**Six-axis arc welding robot arm**

**Who needs it and why**
- Metalworking shops that weld brackets, frames and tanks in batches and can't find enough hand welders.
- Their cells are small. There is no floor space for a wire stand, so the arm carries its own wire spool, wire feeder and torch.

**Performance**
- Payload: 6 kg at the tool flange, torch included. Its centre of mass may lie 100 mm ahead of the flange and 60 mm off the last axis.
- Reach: at least 1,300 mm from the vertical axis to the wrist centre.
- Travel: base at least ±150°; torch tilt at least ±110°.
- Speed: at least 150°/s on the three main axes and 300°/s on the three wrist axes.
- Repeatability: ±0.1 mm at the wire.
- Mass: under 190 kg, with a full spool and the torch.

**Use and safety**
- Dry indoor shop with spatter, dust and arc heat. One shift a day, 350 A at 60% duty.
- The torch cable must not catch on clamps or work.
- No axis may drop when power fails. The three main axes need mechanical end stops.
- The arm must still know its position after nights, weekends and holidays without power. Service is once a year.

**What it must fit**
- Pedestal: four M16 anchors on a 220 mm square.
- Wire: ISO 544 S300 spool, Ø300 × 103 mm, bore 50.5 mm, 15 kg of wire.
- Torch: air-cooled, 350 A, shank Ø22 mm, cable Ø20 mm.
- Cabinet (not part of this job): 200 V servo supply through two size 16B connectors.
- Shielding gas at 3 bar.

**Business**
- 300 a year.
- Middle of the market: cost matters, but not at the expense of weld quality.
- Processes and suppliers are open.

**Design reasoning**

**Where the heavy things go**

The worst static case is the arm stretched out level with 6 kg on the flange. I choose 600 mm from shoulder to elbow, and a forearm line 180 mm above the elbow that runs 735 mm to the wrist centre. From elbow to wrist that is √(735² + 180²) = 757 mm. With the shoulder 80 mm ahead of the vertical axis, the reach is 80 + 600 + 757 = 1,437 mm.

The spool is the awkward load: 15.7 kg. At the elbow, close to the feeder, it would add 15.7 × 9.81 × 0.6 = 92 N m to the shoulder. I put it in a drum on the shoulder axis, outside the lower arm, where it adds nothing at any angle. The feeder weighs 2.9 kg and does go on the elbow. There it pushes the wire through only 765 mm of torch cable, and that is worth about 20 N m at the shoulder.

With estimated link masses, the shoulder holds 19 × 0.27 + 24 × 0.73 + 11 × 1.13 + 4 × 1.42 + 6 × 1.60 = 50 kg m, or 494 N m. The cycloidal reducer there is rated at 600 N m. With the spool on the elbow the sum would be 586 N m before counting drum and bracket, which is too close.

I also consider driving the elbow from the turret through a parallel link. It would take a 3.1 kg motor and a 4.1 kg reducer off the elbow and save 7.2 × 9.81 × 0.6 = 42 N m. The reducer doesn't need that help, and the link would add two joints and limit how far the forearm folds. The elbow motor sits on its own axis.

**Six drives**

All motors are bought servos with spring brakes and absolute encoders, good for 5,000 rpm at most.

| Axis | Ratio | Needs | Rated | Speed | Motor |
|---|---|---|---|---|---|
| J1 turret | 3 × 40 = 120 | acceleration only | 450 N m | 175°/s | 3,500 rpm |
| J2 shoulder | 161 | 494 N m | 600 N m | 175°/s | 4,700 rpm |
| J3 elbow | 137 | 179 N m | 245 N m | 185°/s | 4,220 rpm |
| J4 roll | 3 × 27 = 81 | 19 N m | 41 N m | 330°/s | 4,460 rpm |
| J5 bend | 80 | 17 N m | 22 N m | 360°/s | 4,800 rpm |
| J6 twist | 30 × 50/30 = 50 | 3.5 N m | 6.5 N m | 600°/s | 5,000 rpm |

The J5 figure is 6 kg at √(242² + 60²) = 249 mm plus a 4 kg wrist at 70 mm. J4 carries the same load and the two wrist motors, 2.6 kg at 60 mm, which add 1.5 N m. J6 carries 6 kg at 60 mm. For J1, the stretched arm has an inertia of about 60 kg m², so rated torque brings it to speed in 60 × 3.05 / 450 = 0.4 s.

The bolted joints hold by friction. The nine M10 screws at the shoulder, at 30 kN each on Ø104, hold 9 × 30 × 0.15 × 52 = 2,100 N m against a peak of 1,500 N m. Hardened washers spread that clamp load on the aluminium.

**A cable through the wrist**

A torch cable hung outside the forearm is cheap and easy to change, but it is what catches on clamps. I take it through the middle. J4 then needs a hollow reducer, with a sleeve of 50 mm bore for the Ø20 cable and the four leads of the wrist motors. J6 must be hollow too. A 60 mm motor directly behind the flange is 104 mm long and would stand where the cable runs.

So both wrist motors lie across the belly of the forearm, and toothed belts under the two side covers lead to the wrist axis. One belt drives a flat strain wave reducer for J5. The other drives a second strain wave reducer, and a bevel pinion of 30 teeth turns a crown gear of 50 on the hollow J6 shaft. A fixed aluminium tube keeps the cable out of the gear grease.

The bevel pair adds its own play to the repeatability. The contact tip stands about 47 mm off the J6 axis and the crown's pitch radius is 37.5 mm, so 0.02 mm of backlash becomes 0.025 mm at the tip. Two shims, both reached from outside, set the mesh. A steel bulkhead with a silicone edge keeps spatter away from the motors and belts.

**Eleven leads past a turning base**

Power, signals, gas, earth and two 35 mm² welding leads all rise through J1. They fill 47% of a 42 mm bore, which sets the size of the hollow J1 reducer. A split frame grips them at the base, so no twist reaches a contact. 165° over 0.55 m is 300°/m, on cables made for 360°/m. At the shoulder the bundle rolls onto an acetal guide between arm and drum. At the elbow, J3 to J6 branch from two trunk leads, so fewer leads have to pass the shoulder.

Spool, feeder and torch carry welding voltage. Acetal parts, and glass-epoxy bushes at the feeder's screws, insulate the first two from the arm, and a phenolic mount insulates the torch.

**Six cast links and the small pieces**

At 300 a year, die-casting tools for links of this size don't pay. Weldments would need jigs and stress relief for each shape. Sand castings give ribs, bosses and cable ducts in one piece. They ask for 1.2° of draft, 3 mm of stock on machined faces and cores that can be supported.

Base and turret are ductile iron, because their mass sits low and costs the motors little. Lower arm, elbow, forearm and wrist housing are A356, treated to T6. The lower arm is 71 mm deep between hub and head, open on one side with 9 mm ribs, and has a cable duct on the drum side. Its diagonal ribs and solid flanks take the twist when J1 accelerates.

Brackets, frames and motor plates are laser-cut sheet. Shafts, bushes and sleeves are turned. Reducers, motors, bearings, connectors, feeder and torch are bought.

**Building and servicing it**

The J1 reducer goes into the turret, and the turret onto the base, bolted from below. Then come the J1 and J2 motors and the lower arm. The elbow is built with its drives and feeder on a bench and bolted on. The forearm follows, and the wrist slides between its two beams before its reducers enter from the sides. The wrist motors and their belts go on next, and slotted motor plates tension the belts. Drum and torch finish the job.

Every axis has a mechanical zero, by slot, pin or gauge face. The encoder cells are changed through a side of the connector box.

**Verdicts**

- Payload 6 kg: met on static torque at every axis, with estimated link masses. J2 has the least in hand, 494 of 600 N m.
- Reach: met, 1,437 mm against 1,300 mm.
- Travel: met, base ±165° against ±150° and tilt ±130° against ±110°. Cable life at the ends of J5 is to be tested.
- Speed: met, 175°/s at the slowest main axis against 150°/s, and 330°/s at the slowest wrist axis against 300°/s. At its own top speed J6 uses all 5,000 rpm. Lifting the stretched arm at full speed takes 494 × 3.05 = 1.5 kW before losses, all that the J2 motor is rated for. With losses it is more, so the motor's short-time torque at 4,700 rpm has to be checked before release, and that case is to be tested.
- Repeatability ±0.1 mm: to be tested.
- Mass: met at an estimated 169 kg against 190 kg, to be weighed.
- Cable snagging: met along the forearm. At the wrist the torch cable bows in the open fork between the beams, so that stretch is to be tested. The harness conduit still hangs in a loop beside the elbow, and its room among clamps and work has to be checked as well.
- Power failure: every motor has a spring brake. J2 is the hardest to hold, with 494 / 161 = 3.1 N m at the motor; to be tested.
- End stops: missed. All three main axes have them, but none is proven for a full-speed crash, and those of J2 and J3 are too weak for one. The J1 post bends and is then replaced. The J2 damper is sized for an estimated 160 J, while the stretched arm at full speed carries ½ × 52 × 3.05² = 240 J. J3 is also short, about 64 J against 54 J. A motor that still pushes at its peak adds 1,500 × 17 / 122 = 209 J over the stroke of the J2 damper, and up to 612 × 11 / 99 = 68 J at J3; rotor and weight add more. I have the controller slow these axes near their ends, but a stop has to work when the controller fails. So before release the full energy has to be worked out, and from it the stroke and force of a larger J2 damper and larger J3 buffers, the block, lugs and ribs that bear that force, and the travel that is left. The J1 post has to be shown to take ½ × 60 × 3.05² = 279 J, and its motor's push, as it bends. A crash test must follow. The model doesn't have this change: its damper, buffers and the parts that bear their force are the undersized ones.
- Position without power: met if the encoders draw no more than the estimated 0.6 mA, 4.8 Ah / 0.6 mA = 8,000 h against 6,760 h off in a one-shift year.
- Pedestal, spool, torch and cabinet plugs: met, with four Ø18 holes on a 220 mm square for the M16 anchors, a Ø50.3 hub in a Ø354 drum for the Ø300 spool of 50.5 bore, a Ø22 bore for the torch shank, and two size 16B cut-outs. The gas line is to be leak-tested at 3 bar.
- Duty at 350 A and 60%: two 35 mm² leads share the current; heating is to be tested.
- Spatter, dust, arc heat and yearly service: to be tested, above all on belts, seals and grease.
- Cost: not costed.

Two weaknesses stay open. The lower arm twists by an estimated 0.5° at J1's rated torque, about 6 mm at the wrist centre, so the torch lags in hard starts and must settle before it welds. The settling time, and the lag at corners within a seam, have to be worked out before release; if they harm the weld, the arm needs thicker flanks and diagonal ribs. The castings' milled edges need filing before paint, and the first castings must be sectioned or X-rayed for voids.

design.py (build123d, millimetres) builds the pieces and their assembly, and ends with product, the parts list, where each made piece names the folder of its shop programs. Its other words: bodies: what moves as one, the first standing still; joins: how the copies of a body hold; joints: a tree, each at 0 in the pose drawn; stops: copies that meet at the end of a range; couples: gears, screws, belts and cables; cables: drawn only; order: each copy with the way it comes from, and how far; show: about six seconds of the product at work; stands: false if it is held, hung or bolted down; mounted: what a wall, door or bench holds; yearly: how many are made in a year; spec: the ratings, loads, sizes and flows of such a product; drives: what moves each axis; tools: tool points with their payload; tolerances: datums, sizes and fits that matter, by piece. Part 1 of 6:

FILE: design.py
"""Six-axis arc welding robot: 6 kg, hollow wrist, wire feeder on the elbow and spool drum on the shoulder."""

import math
from bisect import bisect
from collections import namedtuple
from functools import cache
from itertools import accumulate

from build123d import *


def polar(radius, angle, centre=(0, 0)):
    return centre[0] + radius * math.cos(math.radians(angle)), centre[1] + radius * math.sin(math.radians(angle))


def ring(pcd, count, start=0, centre=(0, 0)):
    return [polar(pcd / 2, start + 360 * k / count, centre) for k in range(count)]


def grid(wide, high, centre=(0, 0)):
    return [(centre[0] + u * wide / 2, centre[1] + v * high / 2) for u, v in ((-1, -1), (1, -1), (1, 1), (-1, 1))]


# ---- Skeleton
J2_X, J2_Z = 80, 510  # shoulder, from the J1 axis and the floor
ARM_L = 600  # J2 to J3
J4_Z = 180  # J3 to the forearm's line
J5_X = 735  # along that line to the wrist centre
FLANGE_X = 142  # wrist centre to the tool flange
LEAN, RISE, BEND = 3.5, 4, 58
J1_RANGE, J2_RANGE, J3_RANGE = (-165, 165), (-75, 135), (-170, 83)  # from the arm upright and the forearm level
OVERRUN = 2  # from the end of a range to its buffer

# ---- Shop sizes
DRAFT = 1.2
BLEND = 5  # where two bodies of a casting meet
STOCK = 3  # on cast faces that are machined
LEAD_IN = 0.5
SEAL_SLOPE, RING_LEAD_IN, LIP_LEAD_IN = 20, 2, 3.7  # lead-ins that seals pass: their angle, the length in an O-ring's bore, the step of a shaft to DIN 3760
GAUGE_SLOT = (6, 3)  # one flat key drops into both slots of an axis at its zero: width and depth
BUFFER, BUFFER_GRIP = (20, 30, 24), 0.5  # the polyurethane sleeve of the J1 stop, this tight on it: post, outside, length
BUFFER_SIZE = (BUFFER[0] - BUFFER_GRIP, *BUFFER[1:])
PILOT_PLAY = 0.04  # comes off a spigot
GLUE_PLAY, PLASTIC_PRESS = 0.03, 0.08  # room for retaining compound; oversize of an acetal bush
GLAND = {1.5: (2, 1.15), 2: (2.7, 1.5)}  # width and depth for an O-ring's cord: a quarter squeezed, three quarters full
PLUG_M, PLUG_L = 6, 8  # small grease plugs
LARGE_PLUG_THREAD, KEY_PLUG_THREAD, KEY_PLUG_L = 12, 5.5, 4  # every plug is tightened into the run-out of its thread
PORT_D, PORT_RING = 6, (6, 1.5)  # grease goes in behind each cycloidal reducer and leaves through its output and the link, by a way with this O-ring
PITCH = {3: 0.5, 4: 0.7, 5: 0.8, 6: 1, 8: 1.25, 10: 1.5, 16: 1.5, 24: 1.5, 56: 1}
CLEAR = {3: 3.4, 4: 4.5, 5: 5.5, 6: 6.6, 8: 9, 10: 11}
TAP_DRILL = {3: 2.5, 4: 3.3, 5: 4.2, 6: 5, 8: 6.8, 10: 8.5}
CAP_HEAD = {3: (5.5, 2.5), 4: (7, 3), 5: (8.5, 4), 6: (10, 5), 8: (13, 6), 10: (16, 8)}  # ISO 4762: head and key
KEYS = {11: (4, 1.8), 12: (4, 1.8), 19: (6, 2.8), 22: (6, 2.8)}  # DIN 6885: width, and depth in the hub

# ---- Leads that pass J1, as the harness maker's torsion cables measure
# Each has its diameter, its colour, its column and row in the entry frame, and its place in the arm's bundle or beside that in the J1 tube
Lead = namedtuple("Lead", "d colour column row place")
LEADS = {
    "weld 1": Lead(11, "black", 4, 0, (8, 4.7)), "weld 2": Lead(11, "black", 3, 0, (4.4, -5.8)),  # 35 mm2 each, extra fine strands
    "gas": Lead(6, "black", 5, 1, (-1.8, -11.6)), "feeder": Lead(7, "black", 5, 0, (-9.8, -5.5)), "earth": Lead(4.5, "green", 3, 1, (-6.9, -10.5)),  # 6 x 4; 2 x 1 + 5 x 0.25; 4 mm2
    "power trunk": Lead(10.5, "black", 2, 0, (-1.6, 9.4)), "encoder trunk": Lead(9, "black", 1, 0, (-3.9, -0.2)),  # for J3 to J6: 4 x 1 + 9 x 0.5 + 5 x 0.25, thin-walled; seven screened pairs
    "J1 power": Lead(10, "orange", 1, 1, (-5.2, 14.8)), "J2 power": Lead(10, "orange", 2, 1, (5.2, 14.8)),  # 4 x 1.5 + 2 x 0.5
    "J1 encoder": Lead(6.5, "grey", 0, 1, (-13.3, 11)), "J2 encoder": Lead(6.5, "grey", 0, 0, (13.3, 11)),  # four screened pairs
}
J3_LEAD_D, SMALL_LEAD_D, ENTRY_PITCH = 8.5, 6.5, (14, 18)  # 4 x 1 + 2 x 0.25; 4 x 0.5 + 2 x 0.25, or four screened pairs


def entry_hole(lead):
    return ENTRY_AT[0] + (lead.column - 2.5) * ENTRY_PITCH[0], ENTRY_AT[1] + (lead.row - 0.5) * ENTRY_PITCH[1]


# ---- Servo motors: flange at z = 0, shaft along +z
Servo = namedtuple("Servo", "frame pilot pilot_l pcd m flange shaft shaft_l stack brake_d brake_l cap_d cap_l")
J1_MOTOR = Servo(120, 110, 4, 145, 8, 12, 22, 55, 150, 76, 8, 62, 38)  # 120 frame, 1.5 kW
J2_MOTOR = Servo(120, 110, 4, 145, 8, 12, 22, 55, 98, 108, 38, 88, 30)  # 120 frame, 1.5 kW
J3_MOTOR = Servo(80, 70, 3, 90, 5, 8, 19, 35, 72, 0, 28, 0, 20)  # 80 frame, 750 W
SMALL_MOTOR = Servo(60, 50, 3, 70, 4, 8, 11, 26, 58, 0, 26, 0, 20)  # 60 frame, 200 W

# ---- Reducers: seat of the flange at z = 0, output toward +z
Reducer = namedtuple("Reducer", "flange_d flange_t pcd count m body_d back front out_d out_z out_pcd out_count out_m bore in_d in_z pin pin_angle port", defaults=(0, 0, None))
J1_GEAR = Reducer(212, 10, 194, 12, 8, 170, 41, 24, 134, 29, 108, 8, 10, 50, 80, -69, 10, 0, (54, 45))  # hollow cycloidal, size 42
J2_GEAR = Reducer(183, 22, 168, 12, 8, 151, 18, 46, 130, 52, 104, 9, 10, 0, 35, -46, 10, 90, (52, 250))  # cycloidal, size 60
J3_GEAR = Reducer(133, 14, 123, 12, 5, 113, 26, 28, 94, 34, 72, 6, 10, 0, 30, -42, 8, 90, (36, 150))  # cycloidal, size 25
J4_GEAR = Reducer(175, 14, 158, 12, 6, 140, 40, 28, 118, 34, 84, 8, 6, 56, 84, -58, 6, 0, (48, 90))  # hollow cycloidal, size 10
J5_GEAR = Reducer(86, 6, 77, 8, 4, 68, 9, 7, 50, 10, 30, 6, 5, 0, 11, 22, 4, 180)  # flat strain wave, size 17, output toward -z
J6_GEAR = Reducer(77, 5, 69, 6, 3, 52, 3, 19, 12, 15, 0, 0, 0, 0, 11, 32)  # strain wave, size 14, output shaft toward -z
SPIGOT_L = 4  # of a hollow reducer's input, in its wheel
CASE_CORD, CASE_RING_Z = 2, -6  # the O-ring in a cycloidal reducer's case
J1_DRAIN, J2_DRAIN, J4_DRAIN = (156, 107), (-72, 101), (314, 95.8)  # the plugs of the ways from those ports: place along the axis, and radius
DOWEL_L = {4: 12, 6: 16, 8: 24, 10: 20}  # half of it in each piece
DIAMOND_PLAY, DIAMOND_LAND, DIAMOND_WIDTH = 0.03, 0.2, 0.7  # of a diamond pin's head: its undersize, and its lands and width as shares of the diameter
OUTPUT_WASHER = (10.5, 21, 3)  # spreads the 30 kN of an M10 on the aluminium
InputGear = namedtuple("InputGear", "gap shank nose head m depth")  # motor's face to the seat, end of the seal's land, size over the teeth, seat of the draw bolt, its thread and that thread's depth in the shaft (DIN 332)
J2_INPUT, J3_INPUT = InputGear(54, 2, 28, 25, 8, 19), InputGear(48, -10, 24, 10, 6, 16)

# ---- Spur gears
Spur = namedtuple("Spur", "module teeth face")
J1_WHEEL, J1_PINION = Spur(1.5, 102, 16), Spur(1.5, 34, 18)
J4_WHEEL, J4_PINION = Spur(1, 117, 12), Spur(1, 39, 13)
BACKLASH = 0.08
J1_WHEEL_HUB = (56, 68, 5)  # bore, screw circle, thread
J4_WHEEL_HUB = (62, 73, 4)
J1_PINION_HUB = (36, 46, 36, 5)  # hub, length over all, height of the set screw, its thread
J4_PINION_HUB = (24, 26, 21, 4)

# ---- Base
FOOT, FOOT_R, FOOT_Z = 266, 23, (8, 22)
FOOT_PAD = 44
ANCHORS, ANCHOR_D, ANCHOR_SPOT = grid(220, 220), 18, 30  # for M16 anchors
BASE_D, BASE_TOP, BASE_FILLET = 220, 165, 9
BASE_BORE, DECK_Z, DECK_FLATS, DECK_SPOT = 196, 146, 164, (18, 148)
J1_FACE, J1_RIM_D, J1_RIM_Z = 166, 156, 169  # seat of the reducer's output
TUBE_D, TUBE_BORE, TUBE_Z, TUBE_SPIGOT, TUBE_MOUTH = 48, 43, (DECK_Z, 301), 56, 5  # its lower mouth is a trumpet
TUBE_FLANGE, TUBE_SCREWS = (80, 157, 161), ring(70, 3, 30)  # diameter, from, to
TUBE_RING, J1_FACE_RING = (TUBE_SPIGOT, 2), (84, 2)  # O-rings: bore and cord
NECK_W, BACK_X, BACK_T, BACK_W, BACK_Z = 124, -146, 14, 224, (15, 183)
WINDOW_W, WINDOW_Z = 100, (42, 136)
ENTRY, ENTRY_AT = (120, 58, 17), (-6, 72)  # a split frame on a size 16B cut-out grips every lead, so that no twist of J1 reaches a contact
STOP_AT, STOP_D, STOP_Z = (-131, 0), BUFFER[0], (185, 212)  # the turret's lug meets this post just past the range of J1
STOP_BOSS, STOP_FOOT, STOP_HEAD, STOP_SINK = 34, 153, 24, (11, 203)  # the post stands in a reamed socket; a crash at full speed bends it, and it is renewed
BLOCK_SEAT, BLOCK_FACE, BLOCK_W, BLOCK_Z = 100, 124, 76, (126, 164)
BLOCK_HOLES, BLOCK_THREAD = [(-25, 146), (25, 146)], 12
BLOCK_TALL, BLOCK_RELIEF, BLOCK_SHOULDER, BLOCK_TIP = 191, 110, 170, 26
BLOCK_DOWEL, BLOCK_DOWEL_D = (0, 146), 6

# ---- Connector box
BOX_DEPTH, BOX_T, BOX_R = 94, 2, 2
BOX_X = BACK_X - BOX_DEPTH
BOX_POSTS = grid(190, 136, (0, sum(BACK_Z) / 2))
BOX_NOTCH, NOTCH_LAP = (56, 40), 8  # the recess in its top, floored by a plate from inside
GASKET_T, GASKET_W, BOX_RIM = 3, 8, BACK_X - 2  # the posts leave the foam two thirds of its thickness
PLUGS, PLUG_SCREWS, PLUG_CUT = [(-34, 96), (-82, 96)], (32, 103), (35, 86)  # size 16B heavy-duty connector
FITTINGS, FITTING_M = {"gas": (40, 102), "feeder": (40, 64), "earth": (82, 72)}, 16
WELD_AT, WELD_TAIL, WELD_KEY = (40, 140), 35, 18  # the welding terminal's stud is keyed in its bush by a hexagon
WELD_BUSH, WELD_NECK, WELD_WASHER = (30, 3), (22, 20, 5), 6  # it insulates the stud, and two flats key it in the box: flange; diameter, flats, length; the washer behind
SHOE, SHOE_BARREL, SHOE_SLEEVE = (17, 28, 3), (12, 20, 36, 7.6), (15, 21, 40)  # for 35 mm2 on M16: eye, palm, thickness; diameter, from, to, set; diameter, from, to
HATCH_T, HATCH_RIM, HATCH_GAP, HATCH_SCREWS = 3, 12, 2, grid(78, 152, (BOX_X + 47, sum(BACK_Z) / 2))  # both sides come off, for the cells and the wiring
EARTH_AT, EARTH_LUG, EARTH_SPLAY = (30, 152), (10, 1.7, 5.5, 18), 50  # palm, its thickness, barrel, its end; the angle between two on a screw
EARTH_SPOT, EARTH_WASHER = 14, (6.4, 12, 1.6)  # earth screws bear on bare metal
CARD, CARD_AT, CARD_HOLES, CARD_POST = (46, 112), (80, 99), (36, 102), 8
CARD_PLUGS = [(17, 12 * (2.5 - k)) for k in range(6)]  # JST PH, one for each encoder
CELLS, CELL_PEG, CELL_PEG_D = [(x, 26) for x in (-13.5, 4)], (6, 23.25), 2.65  # the plus pins of two AA cell holders, and a peg from a holder's middle

# ---- Turret
TURRET_D, TURRET_Z = 212, (J1_FACE + J1_GEAR.out_z, 311)
CHAMBER_D, CHAMBER_Z = 186, (244, 296)
J1_SEAL, J1_SEAL_Z, TUBE_HOLE = (TUBE_D, 62, 8), 290, 54
TUBE_BUSH_BORE, TUBE_BUSH_MOUTH, TUBE_BUSH_Z = 42, 4, (302, 313)  # keeps the cables off the tube's steel mouth
LOOP_Y, LOOP_R, GUIDE_D, GUIDE_Y, GUIDE_NECK = -111, 63, 108, -95, 82  # the plane of the leads' loop between arm and drum, its radius, and the drum that it winds on
CLIP_X, CLIP_Z, HARNESS_CLIP = 22, 308, (30, 2.8, 15, 24, 6.4)  # the P-clip at the loop's start: bundle, wall, width, span to its screw, hole
TURRET_EARTH, TURRET_EARTH_Y = (70, 340), -21.5
LEAD_PLATE, LEAD_PLATE_Y, LEAD_PLATE_T = ((-14, 47), (332, 378)), 38, 2  # holds the leads of the J1 and J2 motors
LEAD_PLATE_SCREWS, LEAD_AT, LEAD_HOLE, LEAD_SLOT = [(39, 343), (39, 367)], (6, 355), 30, 14  # the leads go in by the slot, with their plugs on
J1_MOTOR_ANGLE = 150
J1_MOTOR_AT = polar(J1_WHEEL.module * (J1_WHEEL.teeth + J1_PINION.teeth) / 2, J1_MOTOR_ANGLE)
J1_MOTOR_Z = 320
J1_MOTOR_RING = (J1_MOTOR.pilot, 2)
GEARBOX_X, GEARBOX_Y, GEARBOX_Z, GEARBOX_WALL, GEARBOX_CORNER = (-153, -26), (-26, 114), 251, 9, 10
PINION_ROOM = 66
OVAL, OVAL_AT, OVAL_Y = (92, 42), (-82, 285), 119
GREASE_PLUGS = [(OVAL_AT[0] + side * 24, OVAL_AT[1]) for side in (-1, 1)]
UPRIGHT_Y, SHOULDER_D = (-12, 42), 204
UPRIGHT_FOOT = [(30, 296), (92, 296), (92, 262), (112, 262), (112, 372, 150), (166, 462), (0, 462), (30, 408, 70)]
UPRIGHT_RIB, UPRIGHT_RIB_Y = [(36, 298), (98, 298), (98, 361, 6), (60, 361, 10), (36, 326, 10)], -22
J2_STOP, J2_BLOCK, J2_BLOCK_Y, J2_BLOCK_LIP = (122, 262), (24, 36, 6), (-4, -37), 2  # the block under the hub: radius and angle about J2, its section, its ends and its lip
J2_DAMPER, J2_DAMPER_T, J2_BLOCK_SINK = (32, 92, 4), 20, (17, -26)  # on each side 28 mm of polyurethane give 17 and take the 160 J of an overrun
ARC_SLOT, ARC_R, ARC_SPAN, ARC_DEPTH, ARC_ANGLES = 12, 82, 44, 10, (0, 90, 180, 270)
ZERO_LUG, ZERO_D = (105, 118, 36, 14), 12  # angle, radius of its hole, width, its outer face; a pin passes into the arm when that is upright
J1_TICK = (3, 1.5, 210)  # over the zero pin: width, depth, upper end
PAD_Y, PAD_W = -111, (54, 66)
PAD_Z = ((198, 228), (285, 309))
PAD_HOLES = [[(side * (wide / 2 - 10), sum(z) / 2) for side in (-1, 1)] for wide, z in zip(PAD_W, PAD_Z)]
VENT_PLUG, J2_PLUG, J2_PLUG_SINK = (0, 276), (14, J2_Z), 16
J2_VENT = (J2_X, J2_Z + 68)  # lets the old grease out
LUG_X, LUG_W, LUG_Z = 136, 24, (198, 226)
LUG_PAD = (113, 40, 240)  # its face, width and top
J2_SEAL = (J2_GEAR.in_d, 52, 7)
GUARD_T, GUARD_SCREWS = 8, [(-140, 272), (-140, 300)]
GUARD = [(-153, 254, 4), (-112, 254, 4), (-112, 316, 6), (-62, 316, 4), (-62, 388, 10), (-104, 388, 20), (-153, 364, 8)]

# ---- Lower arm: origin on J2, z along the arm
ARM_IN, ARM_OUT = -41, -112  # ribbed side and drum side
ARM_ROWS = [(30, -90, 92, 89), (90, -78, 82, 91), (160, -68, 66, 109), (250, -69, 49, 112), (350, -72, 39, 112), (430, -72, 37, 112), (500, -69, 44, 112), (545, -72, 63, 112), (578, -76, 75, 112)]  # z, rear, front, depth
HUB_Y, HUB_ROOM = (-15, -92), (189, -45)
HUB_RECESS, HUB_FLOOR = 160, -80
HUB_LUGS = ([(70, 0), (137, 0, 3), (137, 18, 10), (58, 62), (50, 44)], [(70, 0), (137, 0, 3), (120, 27, 8), (66, 28)])  # rear and front, along the damper's face and back from it
HUB_LUG_Y = (-17, -80)  # the front lug stands on the ribbed face, and the rear one runs on down the flank
ZERO_SEAT = [(-66, 72), (2, 96), (-8, 133, 5), (-50, 128, 5)]  # faces the turret's lug
J2_FACE = UPRIGHT_Y[0] - J2_GEAR.out_z
TOP_D, TOP_RECESS, TOP_FLOOR, TOP_ROOM = 164, 138, -82, 140
TOP_FACE_D, TOP_SINK = 104, (22, -74)  # the J3 screws are sunk in this face
TOP_SLOPE = (520, 12)  # the drum side leans in from this height, by this angle
DUCT_W, DUCT_FLOOR, DUCT_WALL = 42, -70, 9
DUCT_LINE = [(0, 66), (-6, 200), (-16, 350), (-14, 480), (-7, 552)]
TIE_HOLES = [(-4, 160), (-6, 204), (-15, 444), (-13, 486)]  # for the harness ties, and to hold the arm on the mill
ARM_EARTH, ARM_EARTH_Y, ARM_EARTH_L = (-16, 394), -67.5, 30  # the earth screw's seat in the duct's floor, over a crossing of ribs
RIB, POCKET_FLOOR, POCKET_R = 9, -74, 6  # the solid flanks under the pockets, the duct's floor and the diagonals carry the twist of J1
RIB_NODES = (140, 180, 243, 287, 335, 394, 466, 506)  # cross ribs and the crossings of the diagonals
NODE_HOLE = (5, 10)  # threads for a clip plate round the boss
BOSS_Z, BOSS_Y, BOSS_SIZE, BOSS_HOLE = 312, ARM_IN - 6, (46, 40), 25
COVER_Y, COVER_T, COVER_W, COVER_Z = -109, 2, 92, (188, 504)
COVER_ARCH, COVER_NOTCH = 27, 23
COVER_SCREW_Z, COVER_SCREW_SPAN = (216, 436), 72
J3_BOSS = (614, -66, 96, 26)  # takes the J3 zero gauge, and is blanked by a screw: height, y, its face, width

# ---- Spool drum: origin on J2
DRUM_D, DRUM_Y, DRUM_SEAM, DRUM_WALL, DRUM_LAP, DRUM_DRAFT = 354, (-133, -257), -195, 3, 5, 3
SPOUT = [(-166, -46), (-231, 88), (-136, 141), (-60, 148)]
SPOUT_STEP, SPOUT_SWELL = 7, 0.04  # the formed wall is a little full at the outlet
SPINDLE_D, SPINDLE_SCREWS, JOURNAL_D, COLLAR = 70, ring(56, 4, 45), 36, (42, -143)
BRACKET_T, BRACKET_D, BRACKET_ROUND = 4, 270, 3
SHELL_HOLE, SHELL_SCREWS = 68, ring(160, 4, 45)
SPINDLE_WASHER, SHELL_WASHER = (6.4, 10, 3), (4.3, 12, 1)  # bore, outside, thickness
SPOOL, SPOOL_Y, DRIVE_PIN, DRIVE_HOLE = (300, 50.5, 103), -146, (44.5, 0), 10  # S300 spool, ISO 544
REEL_D, REEL_END, REEL_FLANGE = SPOOL[1] - 0.2, -240, (104, 70, 8)  # the spool's hub; flange: diameter, recess, thickness
FELT_D, FELT_BORE, FELT_T, FELT_GAP = 49, JOURNAL_D - 0.5, 4, 3  # the drag on the hub's end, tight on the spindle and squeezed into the gap
KEEPER_D, KEEPER_BORE, SPOOL_FLOAT = 80, 32, 0.5
LID_NUT, SPINDLE_THREAD = (34, 24, 18, 28), 30  # lid nut: flange, thread, bore, length

# ---- Elbow: origin on J3, x along the forearm
ELBOW_R, ELBOW_Y, PLATFORM_Z, ELBOW_SLOPE = 76, (-28, 44), 72, 37
CHEEK_Y = -35  # as cast, so 5 and more clear of the arm
SIDE_WALL_X, SIDE_WALL_Y, SIDE_WALL_Z = (54, 96), -19, (56, 106, 136)  # ties the gear case to the platform, and takes the conduit
POCKET_X, POCKET_Y = (76, 118), (-10, 36)  # the feeder's bracket covers it
J3_STOP_X, J3_STOP_Z, J3_STOP_Y = (80, 100, 119, 136), (56, 80, 99, 116), (-37, -53.5, -67)  # an angle of ribs carries both buffers: their faces, the ribs' backs, the buffers, the ends
J3_STOP_CORNER, J3_BUFFER = (12, 16), (25, 22, 8, 10)  # the corner clears the arm's gauge boss; diameter, length, stud, its length: 11 mm of stroke take the 54 J of an overrun
J3_FACE = ELBOW_Y[0] - J3_GEAR.out_z
J3_MOTOR_Y, J3_RECESS = 20, 88
J3_SEAL, J3_PLUGS = (J3_GEAR.in_d, 47, 7), ring(104, 4)[:2]
LENS_R, LENS_CHORD, LENS_CORNER, LENS_DEPTH, LENS_ANGLES = 68, 49, 5.5, 16, (180, 270)
CASE_X, CASE_D = 181, 150  # gear case of J4
COLLAR_X, COLLAR_D = (221, 273), 192
EYE_AT, EYE_M, EYE_DEPTH = (260, 0), 8, 13  # on top of the collar, for a lifting eye
J4_MOTOR_ANGLE = -52
J4_MOTOR_AT = polar(J4_WHEEL.module * (J4_WHEEL.teeth + J4_PINION.teeth) / 2, J4_MOTOR_ANGLE, (0, J4_Z))
LOBE_D, CASE_ROOM, CASE_WALL, LOBE_ROOM = 88, 130, 12, 56
LOBE_PLUG, LOBE_Y = (206, 128), 91
J4_VENT = (-40, J4_Z + 35)
SLEEVE_D, SLEEVE_BORE, SLEEVE_END, SLEEVE_FLANGE, SLEEVE_MOUTH = 55, 50, 318, (66, 6), 5
J4_BUSH_D, J4_BUSH_BORE, J4_BUSH_END, J4_BUSH_FLANGE = 60, 48, 327, (54, 2.5)  # turns with the forearm and its leads, and keeps them off the sleeve's tip; its flange lies behind the seal
J4_SEAL, J4_FACE_RING, J4_MOTOR_RING = (SLEEVE_D, 68, 8), (69, 1.5), (SMALL_MOTOR.pilot, 1.5)
BAND_L, BAND_LIP = 24, 4
ZERO_PAD, ZERO_PAD_Y, ZERO_SPANS, ROOT_PAD_H = (22, 56), -100, (20, 42), 32  # for the J4 zero gauge, on both sides of the band
TRAY_X, TRAY_Y, TRAY_H, TRAY_T = (-74, 124), (CHEEK_Y, 40), 38, 3  # feeder bracket
TRAY_SCREWS = [(x, 30) for x in (-58, 30)]
TRAY_SHELF, TRAY_LID_Y = (-74, 48, -5), -13  # from, to, width to this y; the foot runs on as the pocket's lid
CONDUIT_D, GROMMET_AT, GROMMET_HOLE = 34.5, (122, 104), 36  # divisible corrugated conduit NW 29
GROMMET_SCREWS, GROMMET = ring(54, 2, 135), (41, 9, 3)  # barrel, its length, thickness of the flange
INSULATOR_T, FEEDER_SCREWS, FEEDER_FOOT_Y = 3, [(-54, -13), (36, -13)], 10  # the screws are live, and their heads stand clear of the splitter
BUSH, BUSH_HOLE = (6.2, 8.4, 12, 3), 8.6  # keeps the welding voltage off the bracket: bore, shank, collar, its thickness
SPLITTER_X, SPLITTER_Y, SPLITTER_H, SPLITTER_EARS = (-44, 2), (-27, 39), 28, (16, 2)  # under the shelf the two trunk leads plug into the leads of the four upper motors
TRUNK_PLUGS, TRUNK_PLUG_L = {"power": (26, (10, 89)), "encoder": (21, (-15, 86))}, 44
LEAD_CLIP, LEAD_CLIP_AT = (16, 2.3, 12, 18, 5.3), (169, 116)  # holds the wrist motors' leads where the twist of J4 ends

# ---- Forearm: origin on the J4 line, above J3
ROOT_X, ROOT_WALL, ROOT_SEAT = (299, 327), 322, (98, 5)
SIDE_Y, SIDE_RIM, SIDE_FLOOR, SIDE_SEAT = 72, 7, 65, 54
SIDE_REAR, SIDE_KINK, SIDE_TIP = ((395, -48), 57), 527, 54
HUMP_ROWS = [(322, 82, -92, 78, (2.2, 2.4)), (356, 72, -100, 76, (2.2, 3.5)), (398, 66, -104, 73, (2.3, 6)), (500, 64, -104, 67, (2.4, 6)), (545, 63, -98, 65, (2.4, 6)), (600, 62, -78, 62, (2.4, 5))]  # x, half width, bottom, top, fullness
HUMP_MID, HUMP_WALL, TUNNEL_W, TUNNEL_FULL = -12, 6, 91, 3.2
BELLY_X, FORK_GAP, CHEEK_GAP, CHEEK_D = 538, 116, 92, 118
PULLEY_TEETH, BELT_PITCH, BELT_W, BELT_Y = 30, 3, 9, 71.5  # HTD 3M
BELT_TEETH = {"J5": 200, "J6": 250}
WRIST_MOTOR_Z = -60
BELT_C = {axis: (teeth - PULLEY_TEETH) * BELT_PITCH / 2 for axis, teeth in BELT_TEETH.items()}
WRIST_MOTOR_AT = {axis: (J5_X - math.sqrt(c**2 - WRIST_MOTOR_Z**2), WRIST_MOTOR_Z) for axis, c in BELT_C.items()}
MOTOR_WINDOW, WINDOW_RISE, MOTOR_PLATE, PLATE_SCREWS, TAKE_UP = (65, 89, 8), 12.5, (92, 62, 4), (77, 24), 2.5  # the windows pass a motor with its plugs on; the plates slide so far each way
J5_SEAT = 55
COMB_POSTS, COMB_POST, COMB_T = ring(84, 4, 45)[2:], 30, 5  # the comb grips the wrist motors' leads where they leave the bush
COMB, COMB_HOLES, COMB_HOLE = ((-37, 37), (-37, -15)), [(11 * (k - 1.5), -22) for k in range(4)], (6.2, 5.2)  # hole and its throat
BULKHEAD_T, BULKHEAD_LOW, BULKHEAD_GAP, BULKHEAD_SCREWS = 2, -95, 2, grid(60, 22, (0, -75))  # shuts motors and belts off from the arc
BULKHEAD_AT, TORCH_GROMMET_BORE, WIPER_HOLE, WIPER_T, WIPER_LIP = (0, 22), 20.5, 34, 2, 0.3  # the torch cable slides through a grommet; a silicone sheet lies on the casting
J5_ZERO, J5_ZERO_D = (50.5, -3), 3  # under the left cover a pin passes into the wrist when that is straight
SIDE_COVER_Y, SIDE_COVER_WALL, SIDE_CREASE, SIDE_TAPER = 88, 4, 720, 8
SIDE_MARKS = [(340, -48), (412, 9), (545, 12), (700, 46), (788, 8), (700, -62), (560, -98), (415, -105)]  # where the screws stand on the outline
SIDE_INSET, SIDE_BOSS, SIDE_NOTCH, SIDE_SCREW_Y = 6, 15, 10, 78

# ---- Wrist: origin at its centre, x along J6
WRIST_W, WRIST_D, WRIST_CHEEK = 90, 94, 82
WAY_Y, WAY_X, PINION_FLOOR = (-33, 22.5), 9, 28.5  # the torch cable's way, walled off from the bevel gears' grease room
NOSE_D, NOSE_X, NOSE_NIP = 112, (102, 122), 0.5  # the crossed roller bearing stands proud by the nip, so that its retainer clamps it on any shim
BEVEL_MODULE, BEVEL_TEETH, BEVEL_FACE = 1.5, (30, 50), 9
BEVEL_BACKLASH, PINION_SHIM, CROWN_SHIM = 0.02, (52, 65, 0.2), (80, 89.8, 0.3)  # of the lapped pair; shims under the J6 reducer and the crossed roller bearing set each gear from outside
J6_CASE_RING, J6_SKIRT = (J6_GEAR.body_d, 1.5), (44, 5.5)  # the O-ring seals on the reducer's skirt, whatever the shim; the skirt's bore and length
CROWN_HUB = (68, 43, 58, 28)  # diameter, its end, pilot on the shaft, the end of the shaft
CROWN_THREAD = (56, 34)  # the crown gear is the lock nut of both bearings: its thread, and where that ends
BALL_BEARING, ROLLER_BEARING = (60, 78, 10), (60, 90, 13)  # 6812; crossed roller 6013
FORK_BEARING, FORK_BEARING_Y = (45, 58, 7), 54  # 6809, inside the J6 reducer's screws
BALL_SEAT = BALL_BEARING[1] + 0.03  # the outer ring floats, so the spindle draws out forward with its crown gear
CAP_D, CAP_FLANGE, CAP_FLAT = 78, (94, 62, 66), 40  # the fork bearing's cap; its flange: diameter, from, to
CAP_SCREWS, CAP_JACKS = ring(86, 4, 45), ring(86, 2, 90)
SHIELD_D, SHIELD_COLLAR, SHIELD_HOLE, SHIELD_MOUTH = 52, (53.6, 14.5, 19), 44, 3  # the tube between the bevel gears and the torch cable; its collar lies between the wall and the crown gear
SHIELD_END, SHIELD_RING, SHIELD_RING_X, SHIELD_PRESS = 27, (47.5, 1.5), 24, 0.05  # aluminium in aluminium, so the press holds warm and cold
J6_BORE, J6_FLANGE = 50, (76, 134)
RETAINER_T, RETAINER_BORE, RETAINER_SCREWS = 7, 80, ring(101, 8, 22.5)
RED_X, RED_SCREWS, RED_DOWEL = 130, ring(63, 6), polar(31.5, 90)
J6_ZERO, NOSE_HOLE = polar(50.5, 270), (112, 0)  # at the zero of J6 a pin passes the flange and the retainer into the nose; a thread for a hose clip on each side
MOUNT_STEPS, MOUNT_SCREWS, MOUNT_BORE = [(90, 164), (80, 174), (68, 184)], ring(79, 4, 45), 48
HOLDER, HOLDER_SCREWS = (50, 192, 28, 208, 30), ring(39, 3, 30)  # flange, its end, nose, its end, spigot
TORCH_SHANK, TORCH_FLAT, TORCH_D, TORCH_X = 22, 10.5, 30, (228, 297)
HOLDER_DOWEL, TORCH_KEY, NECK_KEY, SWIVEL_X = polar(19.5, 90), (4, 1.2), 3, (132, 160)  # these clock the torch; its cable ends in a swivel
CLAMP_L, CLAMP_W, CLAMP_TOP = 32, 30, 28
NECK_D, NECK_BEND_X, NECK_R, NECK_ANGLE, NECK_L, TIP_L = 19, 346, 60, 18, 132, 12


# ---- Features. A place is (x, y) across "Z", (x, z) across "Y" and (y, z) across "X".
CENTRE = ((0, 0),)
CUT = Mode.SUBTRACT
WAYS = {"X": Vector(1, 0, 0), "Y": Vector(0, 1, 0), "Z": Vector(0, 0, 1)}


def level(axis, height):
    """The sketch plane across an axis."""
    return {"X": Plane.YZ.offset(height), "Y": Plane.XZ.offset(-height), "Z": Plane.XY.offset(height)}[axis]


def facing(axis, height, way=1, at=(0, 0)):
    """The place on a face whose z points that way along the axis."""
    plane = level(axis, height)
    return Plane(plane.from_local_coords(at), x_dir=plane.x_dir, z_dir=WAYS[axis] * way).location


def outline(corners):
    """A sketch through corners (u, v) or (u, v, radius)."""
    with BuildSketch() as sketch:
        points = [c[:2] for c in corners]
        anticlockwise = sum(a[0] * b[1] - a[1] * b[0] for a, b in zip(points, points[1:] + points[:1])) > 0
        add(Face(Wire.make_polygon(points if anticlockwise else points[::-1])))
        for u, v, radius in (c for c in corners if len(c) > 2):
            fillet(sketch.vertices().sort_by_distance((u, v, 0))[0], radius)
    return sketch.sketch


def oblong(wide, high, radius=0, centre=(0, 0)):
    return outline([(*c, radius) if radius else c for c in grid(wide, high, centre)])


def between(u, v, radius=0):
    """A rectangle from u[0] to u[1] and v[0] to v[1]."""
    return oblong(abs(u[1] - u[0]), abs(v[1] - v[0]), radius, (sum(u) / 2, sum(v) / 2))


def swung(sketch, radius, angle, centre):
    """A sketch set out from a centre, its x along the radius."""
    return sketch.moved(Pos(*polar(radius, angle, centre)) * Rot(0, 0, angle))


def flatted(d, across):
    with BuildSketch() as sketch:
        Circle(d / 2)
        Rectangle(d + 1, across, mode=Mode.INTERSECT)
    return sketch.sketch


def arc_slot(radius, angle, span, wide, centre=(0, 0)):
    with BuildSketch() as sketch:
        SlotArc(Edge.make_three_point_arc(*(polar(radius, angle + k * span / 2, centre) for k in (-1, 0, 1))), wide)
    return sketch.sketch


def slot(a, b, wide):
    with BuildSketch() as sketch:
        SlotCenterPoint(((a[0] + b[0]) / 2, (a[1] + b[1]) / 2), b, wide)
    return sketch.sketch


def prisms(sketch, start, end, axis, draft):
    plane = level(axis, start)
    solids = [Solid.extrude_taper(face, (0, 0, abs(end - start)), draft) if draft else Solid.extrude(face, (0, 0, abs(end - start))) for face in sketch.faces()]
    forward = (end - start) * plane.z_dir.dot(WAYS[axis]) > 0
    return [(solid if forward else solid.mirror(Plane.XY)).moved(plane.location) for solid in solids]


def slab(sketch, start, end, axis="Z", draft=0, mode=Mode.ADD):
    """Extrudes a sketch from start to end; with draft it narrows on the way."""
    add(prisms(sketch, start, end, axis, draft), mode=mode)


def drafted(sketch, low, parting, high, axis, mode=Mode.ADD):
    """A cast block that narrows both ways from the parting."""
    (under,), (over,) = (prisms(sketch, parting, end, axis, DRAFT) for end in (low, high))
    add(under.fuse(over), mode=mode)


def blend(builder, radius):
    """Rounds the corners that the last feature made with the rest."""
    fillet(builder.edges(Select.NEW), radius)


def ridge(axis, height, way, reach):
    """Gives the end of a round casting, which lies across the parting y = 0, its draft: it stands at height where y = reach."""
    rise = math.tan(math.radians(DRAFT))
    corners = [(-2 * reach, height - way * reach * rise), (0, height + way * reach * rise), (2 * reach, height - way * reach * rise), (2 * reach, height + way * 20), (-2 * reach, height + way * 20)]
    slab(outline(corners if axis == "Z" else [c[::-1] for c in corners]), -ARM_L, ARM_L, "X" if axis == "Z" else "Z", mode=CUT)


def turned(profile, axis="Z", at=CENTRE, mode=Mode.ADD):
    """Revolves a closed profile of (diameter, height) or (diameter, height, radius) at each place."""
    half = outline([(d / 2, *rest) for d, *rest in profile])
    solid = Solid.revolve(half.face().moved(Plane.XZ.location), 360, Axis.Z)
    add([solid.moved(facing(axis, 0, 1, place)) for place in at], mode=mode)


def disc(d, start, end, axis="Z", at=CENTRE, mode=Mode.ADD, draft=0):
    far = d - 2 * abs(end - start) * math.tan(math.radians(draft))
    turned([(0, start), (d, start), (far, end), (0, end)], axis, at, mode)


def holes(d, start, end, axis="Z", at=CENTRE):
    disc(d, start, end, axis, at, CUT)


def lead_in(sealed):
    """Width and depth of a bore's lead-in; the long one lets an O-ring in."""
    return (RING_LEAD_IN * math.tan(math.radians(SEAL_SLOPE)), RING_LEAD_IN) if sealed else (LEAD_IN, LEAD_IN)


def taper_l(step):
    """The length of the cone that leads a seal up a step in diameter."""
    return round(step / 2 / math.tan(math.radians(SEAL_SLOPE)), 1)


def seat(d, face, floor, axis="Z", at=CENTRE, sealed=False):
    """A fitted bore with a lead-in at its face."""
    way, (wide, deep) = math.copysign(1, floor - face), lead_in(sealed)
    turned([(0, face), (d + 2 * wide, face), (d, face + way * deep), (d, floor), (0, floor)], axis, at, CUT)


def dowel_hole(d, face, way, axis, at):
    holes(d, face, face + way * (DOWEL_L[d] / 2 + 1), axis, [at])


def out_pin(gear, centre=(0, 0)):
    """The place of the dowel that clocks a link to a reducer's output."""
    return polar(gear.out_pcd / 2, gear.pin_angle, centre)


def gauge_slot(middle=0):
    return middle - GAUGE_SLOT[0] / 2, middle + GAUGE_SLOT[0] / 2


def gland_d(o_ring):
    return o_ring[0] + 2 * GLAND[o_ring[1]][0]


def gland(o_ring, face, way, axis="Z", at=CENTRE):
    """The recess for an O-ring at the mouth of a bore; returns the height of its floor."""
    floor = face + way * GLAND[o_ring[1]][1]
    holes(gland_d(o_ring), face, floor, axis, at)
    return floor


def grease_way(face, end, axis, at, m=PLUG_M, depth=PLUG_L + 2):
    """A drilling into a grease room, tapped at its mouth for a plug."""
    way = math.copysign(1, end - face)
    holes(TAP_DRILL[m], face, end, axis, at)
    holes(m, face - way, face + way * depth, axis, at)


def out_port(gear, centre=(0, 0)):
    return polar(*gear.port, centre)


def drain_place(gear, axis, drain):
    """The mouth of the radial way to a reducer's port, z pointing out of it."""
    plane = level(axis, drain[0])
    mouth = plane.from_local_coords(polar(drain[1], gear.port[1]))
    return Plane(mouth, x_dir=plane.z_dir, z_dir=mouth - plane.origin).location


def drain_way(gear, face, axis, drain):
    """From a reducer's port through the link to a plug outside."""
    way, core, end = math.copysign(1, drain[0] - face), TAP_DRILL[PLUG_M], gear.port[0] - drain[1]
    mouth, floor = gland(PORT_RING, face, way, axis, [out_port(gear)]), drain[0] + way * PORT_D / 2
    turned([(0, mouth), (PORT_D, mouth), (PORT_D, floor), (0, floor + way * PORT_D / 2 * math.tan(math.radians(20)))], axis, [out_port(gear)], CUT)
    add(lathe_piece([(0, 2), (PLUG_M, 2), (PLUG_M, -PLUG_L - 2), (core, -PLUG_L - 2), (core, end), (0, end)]).moved(drain_place(gear, axis, drain)), mode=CUT)


def tapped(m, face, depth, axis="Z", at=CENTRE):
    """Blind threads, with the tap drill's run-on and point; depth is signed along the axis."""
    way, core = math.copysign(1, depth), TAP_DRILL[m]
    drilled = face + depth + way * 2 * PITCH[m]
    turned([(0, face), (m, face), (m, face + depth), (core, face + depth), (core, drilled), (0, drilled + way * core / 2 * math.tan(math.radians(20)))], axis, at, CUT)


def broken(profile, size=LEAD_IN):
    """The profile of a turned piece with its square outer corners chamfered."""
    points = [Vector(d / 2, z) for d, z in profile]
    sense = sum(a.cross(b).Z for a, b in zip(points, points[1:] + points[:1]))
    out = []
    for before, here, after in zip(points[-1:] + points, points, points[1:] + points[:1]):
        a, b = before - here, after - here
        sharp = here.X > 0 and b.cross(a).Z * sense > 0 and abs(a.dot(b)) < 1e-6 and min(a.length, b.length) > 2.5 * size
        out += [here + a.normalized() * size, here + b.normalized() * size] if sharp else [here]
    return [(round(2 * p.X, 3), round(p.Y, 3)) for p in out]


def keyway(shaft, start, end):
    wide, deep = KEYS[shaft]
    slab(between((0, shaft / 2 + deep), (-wide / 2, wide / 2)), start, end, mode=CUT)


def key(shaft, start, end):
    """The parallel key that a bought shaft comes with."""
    wide, deep = KEYS[shaft]
    slab(between((0, shaft / 2 + deep - 0.3), (-wide / 2, wide / 2)), start, end)


def section(x, y0, y1, z0, z1, n, mid, slope, side):
    """The outline across X at x: y0 to y1 wide at height mid, z0 to z1 high. n: 2 an ellipse, 6 nearly square, above and below. Both halves lean in from mid by slope."""
    y, half, edges = (y0 + y1) / 2, (y1 - y0) / 2, []
    for high, power in zip((z1 - mid, z0 - mid)[: 2 - side], n):
        turns = [k * math.pi / 400 for k in range(401)]
        rise = [abs(math.sin(t)) ** (2 / power) if 0 < k < 400 else 0 for k, t in enumerate(turns)]
        lean = slope * abs(high)
        fine = [Vector(x, y + (half - lean * r) * math.copysign(abs(math.cos(t)) ** (2 / power), math.cos(t)), mid + high * r) for t, r in zip(turns, rise)]
        run = [0, *accumulate((b - a).length for a, b in zip(fine, fine[1:]))]
        spots = [(bisect(run, s := run[-1] * k / 16) - 1, s) for k in range(1, 16)]
        points = [fine[0], *(fine[i] + (fine[i + 1] - fine[i]) * ((s - run[i]) / (run[i + 1] - run[i])) for i, s in spots), fine[-1]]
        ways = [Vector(0, -lean, way * high).normalized() * (run[-1] / 16) for way in (1, -1)]
        edges.append(Edge.make_spline(points, ways, parameters=list(range(17)), scale=False))
    return Wire([edges[0], Edge.make_line((x, y0, mid), (x, y1, mid))] if side else edges)


def faired(rows, x):
    """The row at x, on curves that pass through the given rows and never overshoot them."""
    rates = [[(v - u) / (b[0] - a[0]) for u, v in zip(a, b)] for a, b in zip(rows, rows[1:])]
    slopes = [rates[0], *([2 * p * q / (p + q) if p * q > 0 else 0 for p, q in zip(a, b)] for a, b in zip(rates, rates[1:])), rates[-1]]
    k = min(max(bisect([row[0] for row in rows], x) - 1, 0), len(rows) - 2)
    h = rows[k + 1][0] - rows[k][0]
    t = (x - rows[k][0]) / h
    return [(1 + 2 * t) * (1 - t) ** 2 * a + t * (1 - t) ** 2 * h * p + t * t * (3 - 2 * t) * b + t * t * (t - 1) * h * q for a, b, p, q in zip(rows[k], rows[k + 1], slopes[k], slopes[k + 1])]


def lofted(rows, draft=0, side=0, at=Plane.XY, count=12):
    """A smooth solid along X through rows (x, y0, y1, z0, z1, n above, n below, mid); side 1 gives only what lies above mid."""
    even = [faired(rows, rows[0][0] + (rows[-1][0] - rows[0][0]) * k / count) for k in range(count + 1)]
    return Solid.make_loft([section(*r[:5], r[5:7], r[7], math.tan(math.radians(draft)), side).moved(at.location) for r in even])


def flank(pitch_r, module, radius, backlash):
    """Half the angle that a 20 degree involute tooth takes at a radius."""
    base, involute = pitch_r * math.cos(math.radians(20)), lambda a: math.tan(a) - a
    return (math.pi * module / 2 - backlash) / 2 / pitch_r + involute(math.radians(20)) - involute(math.acos(min(base / radius, 1)))


def spur_teeth(gear):
    """The outline of a spur gear with a tooth on +x."""
    pitch_r = gear.module * gear.teeth / 2
    radii = (pitch_r - 1.25 * gear.module, pitch_r, pitch_r + gear.module)
    edges = []
    for k in range(gear.teeth):
        up, down, onward = ([polar(r, 360 * n / gear.teeth + side * math.degrees(flank(pitch_r, gear.module, r, BACKLASH))) for r in radii] for n, side in ((k, -1), (k, 1), (k + 1, -1)))
        edges += [Edge.make_three_point_arc(*up), Edge.make_line(up[2], down[2]), Edge.make_three_point_arc(*down[::-1]), Edge.make_line(down[0], onward[0])]
    return Wire(edges)


# ---- Base
BASE_PARTING = sum(FOOT_Z) / 2
CARD_SCREWS = grid(*CARD_HOLES, CARD_AT)
ENTRY_SCREWS = grid(*PLUG_SCREWS[::-1], ENTRY_AT)
J1_OUT_SCREWS = ring(J1_GEAR.out_pcd, J1_GEAR.out_count, 22.5)


@cache
def base_casting():
    """The outside as cast, with its stock."""
    lean = lambda z: 2 * (z - FOOT_Z[1]) * math.tan(math.radians(DRAFT))
    with BuildPart() as base:
        slab(oblong(FOOT, FOOT, FOOT_R), *FOOT_Z)
        fillet(base.edges().filter_by(Plane.XY), 6.5)
        disc(FOOT_PAD, BASE_PARTING - 1, -STOCK, at=ANCHORS, draft=5)
        skirt = BASE_D + 4 * BASE_FILLET
        turned([(0, BASE_PARTING), (skirt, BASE_PARTING), (skirt, FOOT_Z[1]), (BASE_D, FOOT_Z[1], BASE_FILLET), (BASE_D - lean(BASE_TOP), BASE_TOP, 4), (0, BASE_TOP)])
        disc(J1_RIM_D + 4, BASE_TOP - 1, J1_RIM_Z + STOCK, draft=10)
        rear, front, half = BACK_X - 2 * STOCK, BACK_X + BACK_T + STOCK, BACK_W / 2 + STOCK + 2
        neck = [(front, NECK_W / 2, 14), (-math.sqrt(BASE_D**2 - NECK_W**2) / 2, NECK_W / 2, 24), polar(BASE_D / 2 - 3, 126)]
        neck += [(x, -y, *radius) for x, y, *radius in neck[::-1]]
        slab(outline([(rear + 2, NECK_W / 2 + 20), (front - 2, NECK_W / 2 + 20), *((x - 2, *rest) for x, *rest in neck), (front - 2, -NECK_W / 2 - 20), (rear + 2, -NECK_W / 2 - 20)]), BASE_PARTING, BASE_TOP - 2, draft=DRAFT)
        slab(between((rear, front), (-half, half), 7), *BACK_Z, draft=DRAFT)
        disc(STOP_BOSS, BASE_TOP - 3, STOP_Z[0] + STOCK, at=[STOP_AT], draft=4)
    return base.part

@cache
def base_room():
    """The cored hollow, open to the floor and to the connector box"""
    with BuildPart() as room:
        turned([(0, -STOCK - 1), (BASE_BORE, -STOCK - 1), (BASE_BORE - 6, DECK_Z, 10), (0, DECK_Z)])
        for side in (-1, 1):  # pads behind the side blocks
            slab(outline([(side * DECK_FLATS / 2, DECK_Z + 1), (side * DECK_FLATS / 2, BLOCK_Z[0]), (side * BASE_D / 2, BLOCK_Z[0] - 40), (side * BASE_D / 2, DECK_Z + 1)]), -BASE_D / 2, BASE_D / 2, "X", mode=CUT)
        slab(between((-WINDOW_W / 2, WINDOW_W / 2), WINDOW_Z, 12), 0, BACK_X + BACK_T, "X")
        slab(oblong(*PLUG_CUT[::-1], 5, ENTRY_AT), 0, BACK_X - 3 * STOCK, "X")
    return room.part


def make_base():
    with BuildPart() as base:
        add(base_casting())
        add(base_room(), mode=CUT)
        slab(oblong(2 * FOOT, 2 * FOOT), 0, -2 * STOCK, mode=CUT)  # foot pads
        holes(ANCHOR_D, 0, FOOT_Z[1], at=ANCHORS)
        holes(ANCHOR_SPOT, FOOT_Z[1] - 2, FOOT_Z[1] + 1, at=ANCHORS)
        holes(J1_RIM_D + 10, J1_RIM_Z, J1_RIM_Z + 2 * STOCK)
        seat(J1_GEAR.out_d, J1_RIM_Z, J1_FACE)
        holes(TUBE_FLANGE[0] + 1, gland(J1_FACE_RING, J1_FACE, -1), TUBE_FLANGE[1])
        seat(TUBE_SPIGOT, gland(TUBE_RING, TUBE_FLANGE[1], -1), DECK_Z - 1)
        tapped(4, TUBE_FLANGE[1], -7.2, at=TUBE_SCREWS)
        holes(CLEAR[10], J1_FACE, DECK_Z, at=J1_OUT_SCREWS)
        holes(DECK_SPOT[0], DECK_Z - 1, DECK_SPOT[1], at=J1_OUT_SCREWS)
        dowel_hole(J1_GEAR.pin, J1_FACE, -1, "Z", out_pin(J1_GEAR))
        drain_way(J1_GEAR, J1_FACE, "Z", J1_DRAIN)
        holes(STOP_BOSS + 6, *STOP_Z, at=[STOP_AT])
        seat(STOP_D, STOP_Z[0], STOP_FOOT, at=[STOP_AT])
        tapped(6, STOP_FOOT, -12, at=[STOP_AT])
        slab(oblong(2 * FOOT, 2 * FOOT), BACK_X, BACK_X - 4 * STOCK, "X", mode=CUT)  # face for the box
        holes(6, BACK_X, BACK_X + BACK_T + STOCK, "X", BOX_POSTS[2:])
        tapped(6, BACK_X, 12, "X", [*BOX_POSTS[:2], EARTH_AT])
        tapped(3, BACK_X, 8, "X", CARD_SCREWS)
        tapped(5, BACK_X, 10, "X", ENTRY_SCREWS)
        for side in (-1, 1):
            slab(between((-60, 60), (BLOCK_Z[0], BASE_TOP + 1)), side * BLOCK_SEAT, side * BASE_D, "Y", mode=CUT)
            tapped(8, side * BLOCK_SEAT, -side * BLOCK_THREAD, "Y", BLOCK_HOLES)
            dowel_hole(BLOCK_DOWEL_D, side * BLOCK_SEAT, -side, "Y", BLOCK_DOWEL)
    return base.part


# ---- Turret
J2_AT = (J2_X, J2_Z)
J1_CASE_SCREWS = ring(J1_GEAR.pcd, J1_GEAR.count, 15)
J1_MOTOR_SCREWS = ring(J1_MOTOR.pcd, 4, 45, J1_MOTOR_AT)
J2_CASE_SCREWS = ring(J2_GEAR.pcd, J2_GEAR.count, 15, J2_AT)
J2_MOTOR_SCREWS = ring(J2_MOTOR.pcd, 4, 45, J2_AT)
J2_BORE_Y = UPRIGHT_Y[0] + J2_GEAR.back + 2
J2_SEAL_Y = UPRIGHT_Y[1] - J2_MOTOR.pilot_l - 1 - 14
PLUG_DEPTH, J2_GREASE_ROOM, PAD_EDGE, J2_PLUG_X = 17, 60, GEARBOX_X[1] + 2, J2_X + (SHOULDER_D + 1) / 2
ZERO_HOLE = polar(ZERO_LUG[1], ZERO_LUG[0], J2_AT)
J2_STOP_AT, CLIP_AT, CLIP_SPOT = polar(*J2_STOP, J2_AT), (CLIP_X, LOOP_Y + HARNESS_CLIP[3]), 14
TICK_LINE, TICK_Y = ((0, TURRET_Z[0] - 4), (0, J1_TICK[2])), TURRET_D / 2 - J1_TICK[1]


@cache
def turret_casting():
    """The outside as cast, parted at y = 0."""
    low, top = TURRET_Z
    inner, outer = UPRIGHT_Y
    with BuildPart() as turret:
        turned([(0, low - 2 * STOCK), (TURRET_D, low - 2 * STOCK), (TURRET_D, top + 1.5, 7), (0, top + 1.5)])
        ridge("Z", low - STOCK + 0.5, -1, TURRET_D / 2)
        ridge("Z", top - 1.5, 1, TURRET_D / 2)
        drafted(outline(UPRIGHT_FOOT), inner + 2, 0, outer - 2, "Y")
        blend(turret, BLEND)
        disc(SHOULDER_D + 1, 0, inner - STOCK, "Y", [J2_AT], draft=DRAFT)
        disc(SHOULDER_D + 1, 0, outer + STOCK, "Y", [J2_AT], draft=DRAFT)
        drafted(oblong(ZERO_LUG[2], ZERO_LUG[2] + 6, 5, (ZERO_HOLE[0], ZERO_HOLE[1] - 6)), inner + 2, 0, ZERO_LUG[3], "Y")
        drafted(between((GEARBOX_X[0] - 1, GEARBOX_X[1] + 1), (GEARBOX_Z - 1, J1_MOTOR_Z + STOCK + 2), 5), GEARBOX_Y[0] - STOCK, 0, GEARBOX_Y[1], "Y")
        blend(turret, BLEND)
        slab(slot(*GREASE_PLUGS, OVAL[1] + 2), GEARBOX_Y[1] - 1, OVAL_Y, "Y", 15)
        blend(turret, BLEND / 2)
        for wide, z in zip(PAD_W, PAD_Z):
            slab(between((-wide / 2 - 1, wide / 2 + 1), (z[0] - 1, z[1] + 1), 5), -TURRET_D / 2 + 12, PAD_Y - STOCK, "Y", 3)
        disc(24, -TURRET_D / 2 + 4, PAD_Y - STOCK, "Y", [VENT_PLUG], draft=3)
        face, wide, high = LUG_PAD
        drafted(between((TURRET_D / 2 - 12, face), (LUG_Z[0] - 2, high), 3), -wide / 2, 0, wide / 2, "Y")
        drafted(between((TURRET_D / 2 - 10, LUG_X), LUG_Z, 5), -LUG_W / 2, 0, LUG_W / 2, "Y")
        slab(outline(UPRIGHT_RIB), inner + 3, UPRIGHT_RIB_Y, "Y", 5)
        x, y = GEARBOX_X[0], GEARBOX_Y[1]
        slab(outline([(x - 5, y - GEARBOX_CORNER - 5), (x + GEARBOX_CORNER + 5, y + 5), (x - 5, y + 5)]), GEARBOX_Z - 5, J1_MOTOR_Z + 10, mode=CUT)
    return turret.part


@cache
def turret_room():
    """The cored gear chamber, open below and under the J1 motor"""
    low, high = CHAMBER_Z
    bore, boss = J1_GEAR.body_d - 2 * STOCK, J1_SEAL[1] + 16
    with BuildPart() as room:
        turned([(0, TURRET_Z[0] - 3 * STOCK), (bore, TURRET_Z[0] - 3 * STOCK), (bore, low - 8), (CHAMBER_D, low + 4, 8), (CHAMBER_D, high, 8), (boss + 12, high), (boss, J1_SEAL_Z - STOCK), (0, J1_SEAL_Z - STOCK)])
        disc(PINION_ROOM, GEARBOX_Z + GEARBOX_WALL + 1, J1_MOTOR_Z + 3 * STOCK, at=[J1_MOTOR_AT])
        slab(between((GEARBOX_X[0] + 26, GEARBOX_X[1] - 12), (GEARBOX_Y[0] + 14, GEARBOX_Y[1] - GEARBOX_WALL - 3), 14), GEARBOX_Z + GEARBOX_WALL, high + 1)
        disc(CLIP_SPOT + 10, high + 1, high - 6, at=[CLIP_AT], mode=CUT, draft=15)  # metal under the clip's screw
    return room.part


def guard_seat():
    rear, low, high = GEARBOX_X[0] - 20, GEARBOX_Z - 20, J1_MOTOR_Z + 24
    (x, z, _), (end, _, _) = GUARD[2:4]
    return outline([(rear, low), (x + 3, low), (x + 3, z - 3), (end + 8, z - 3, 8), (end + 8, high), (rear, high)])


def lead_plate_seat():
    (rear, front), (low, high) = LEAD_PLATE
    return between((rear, front + 3), (low - 3, high + 3), 9)
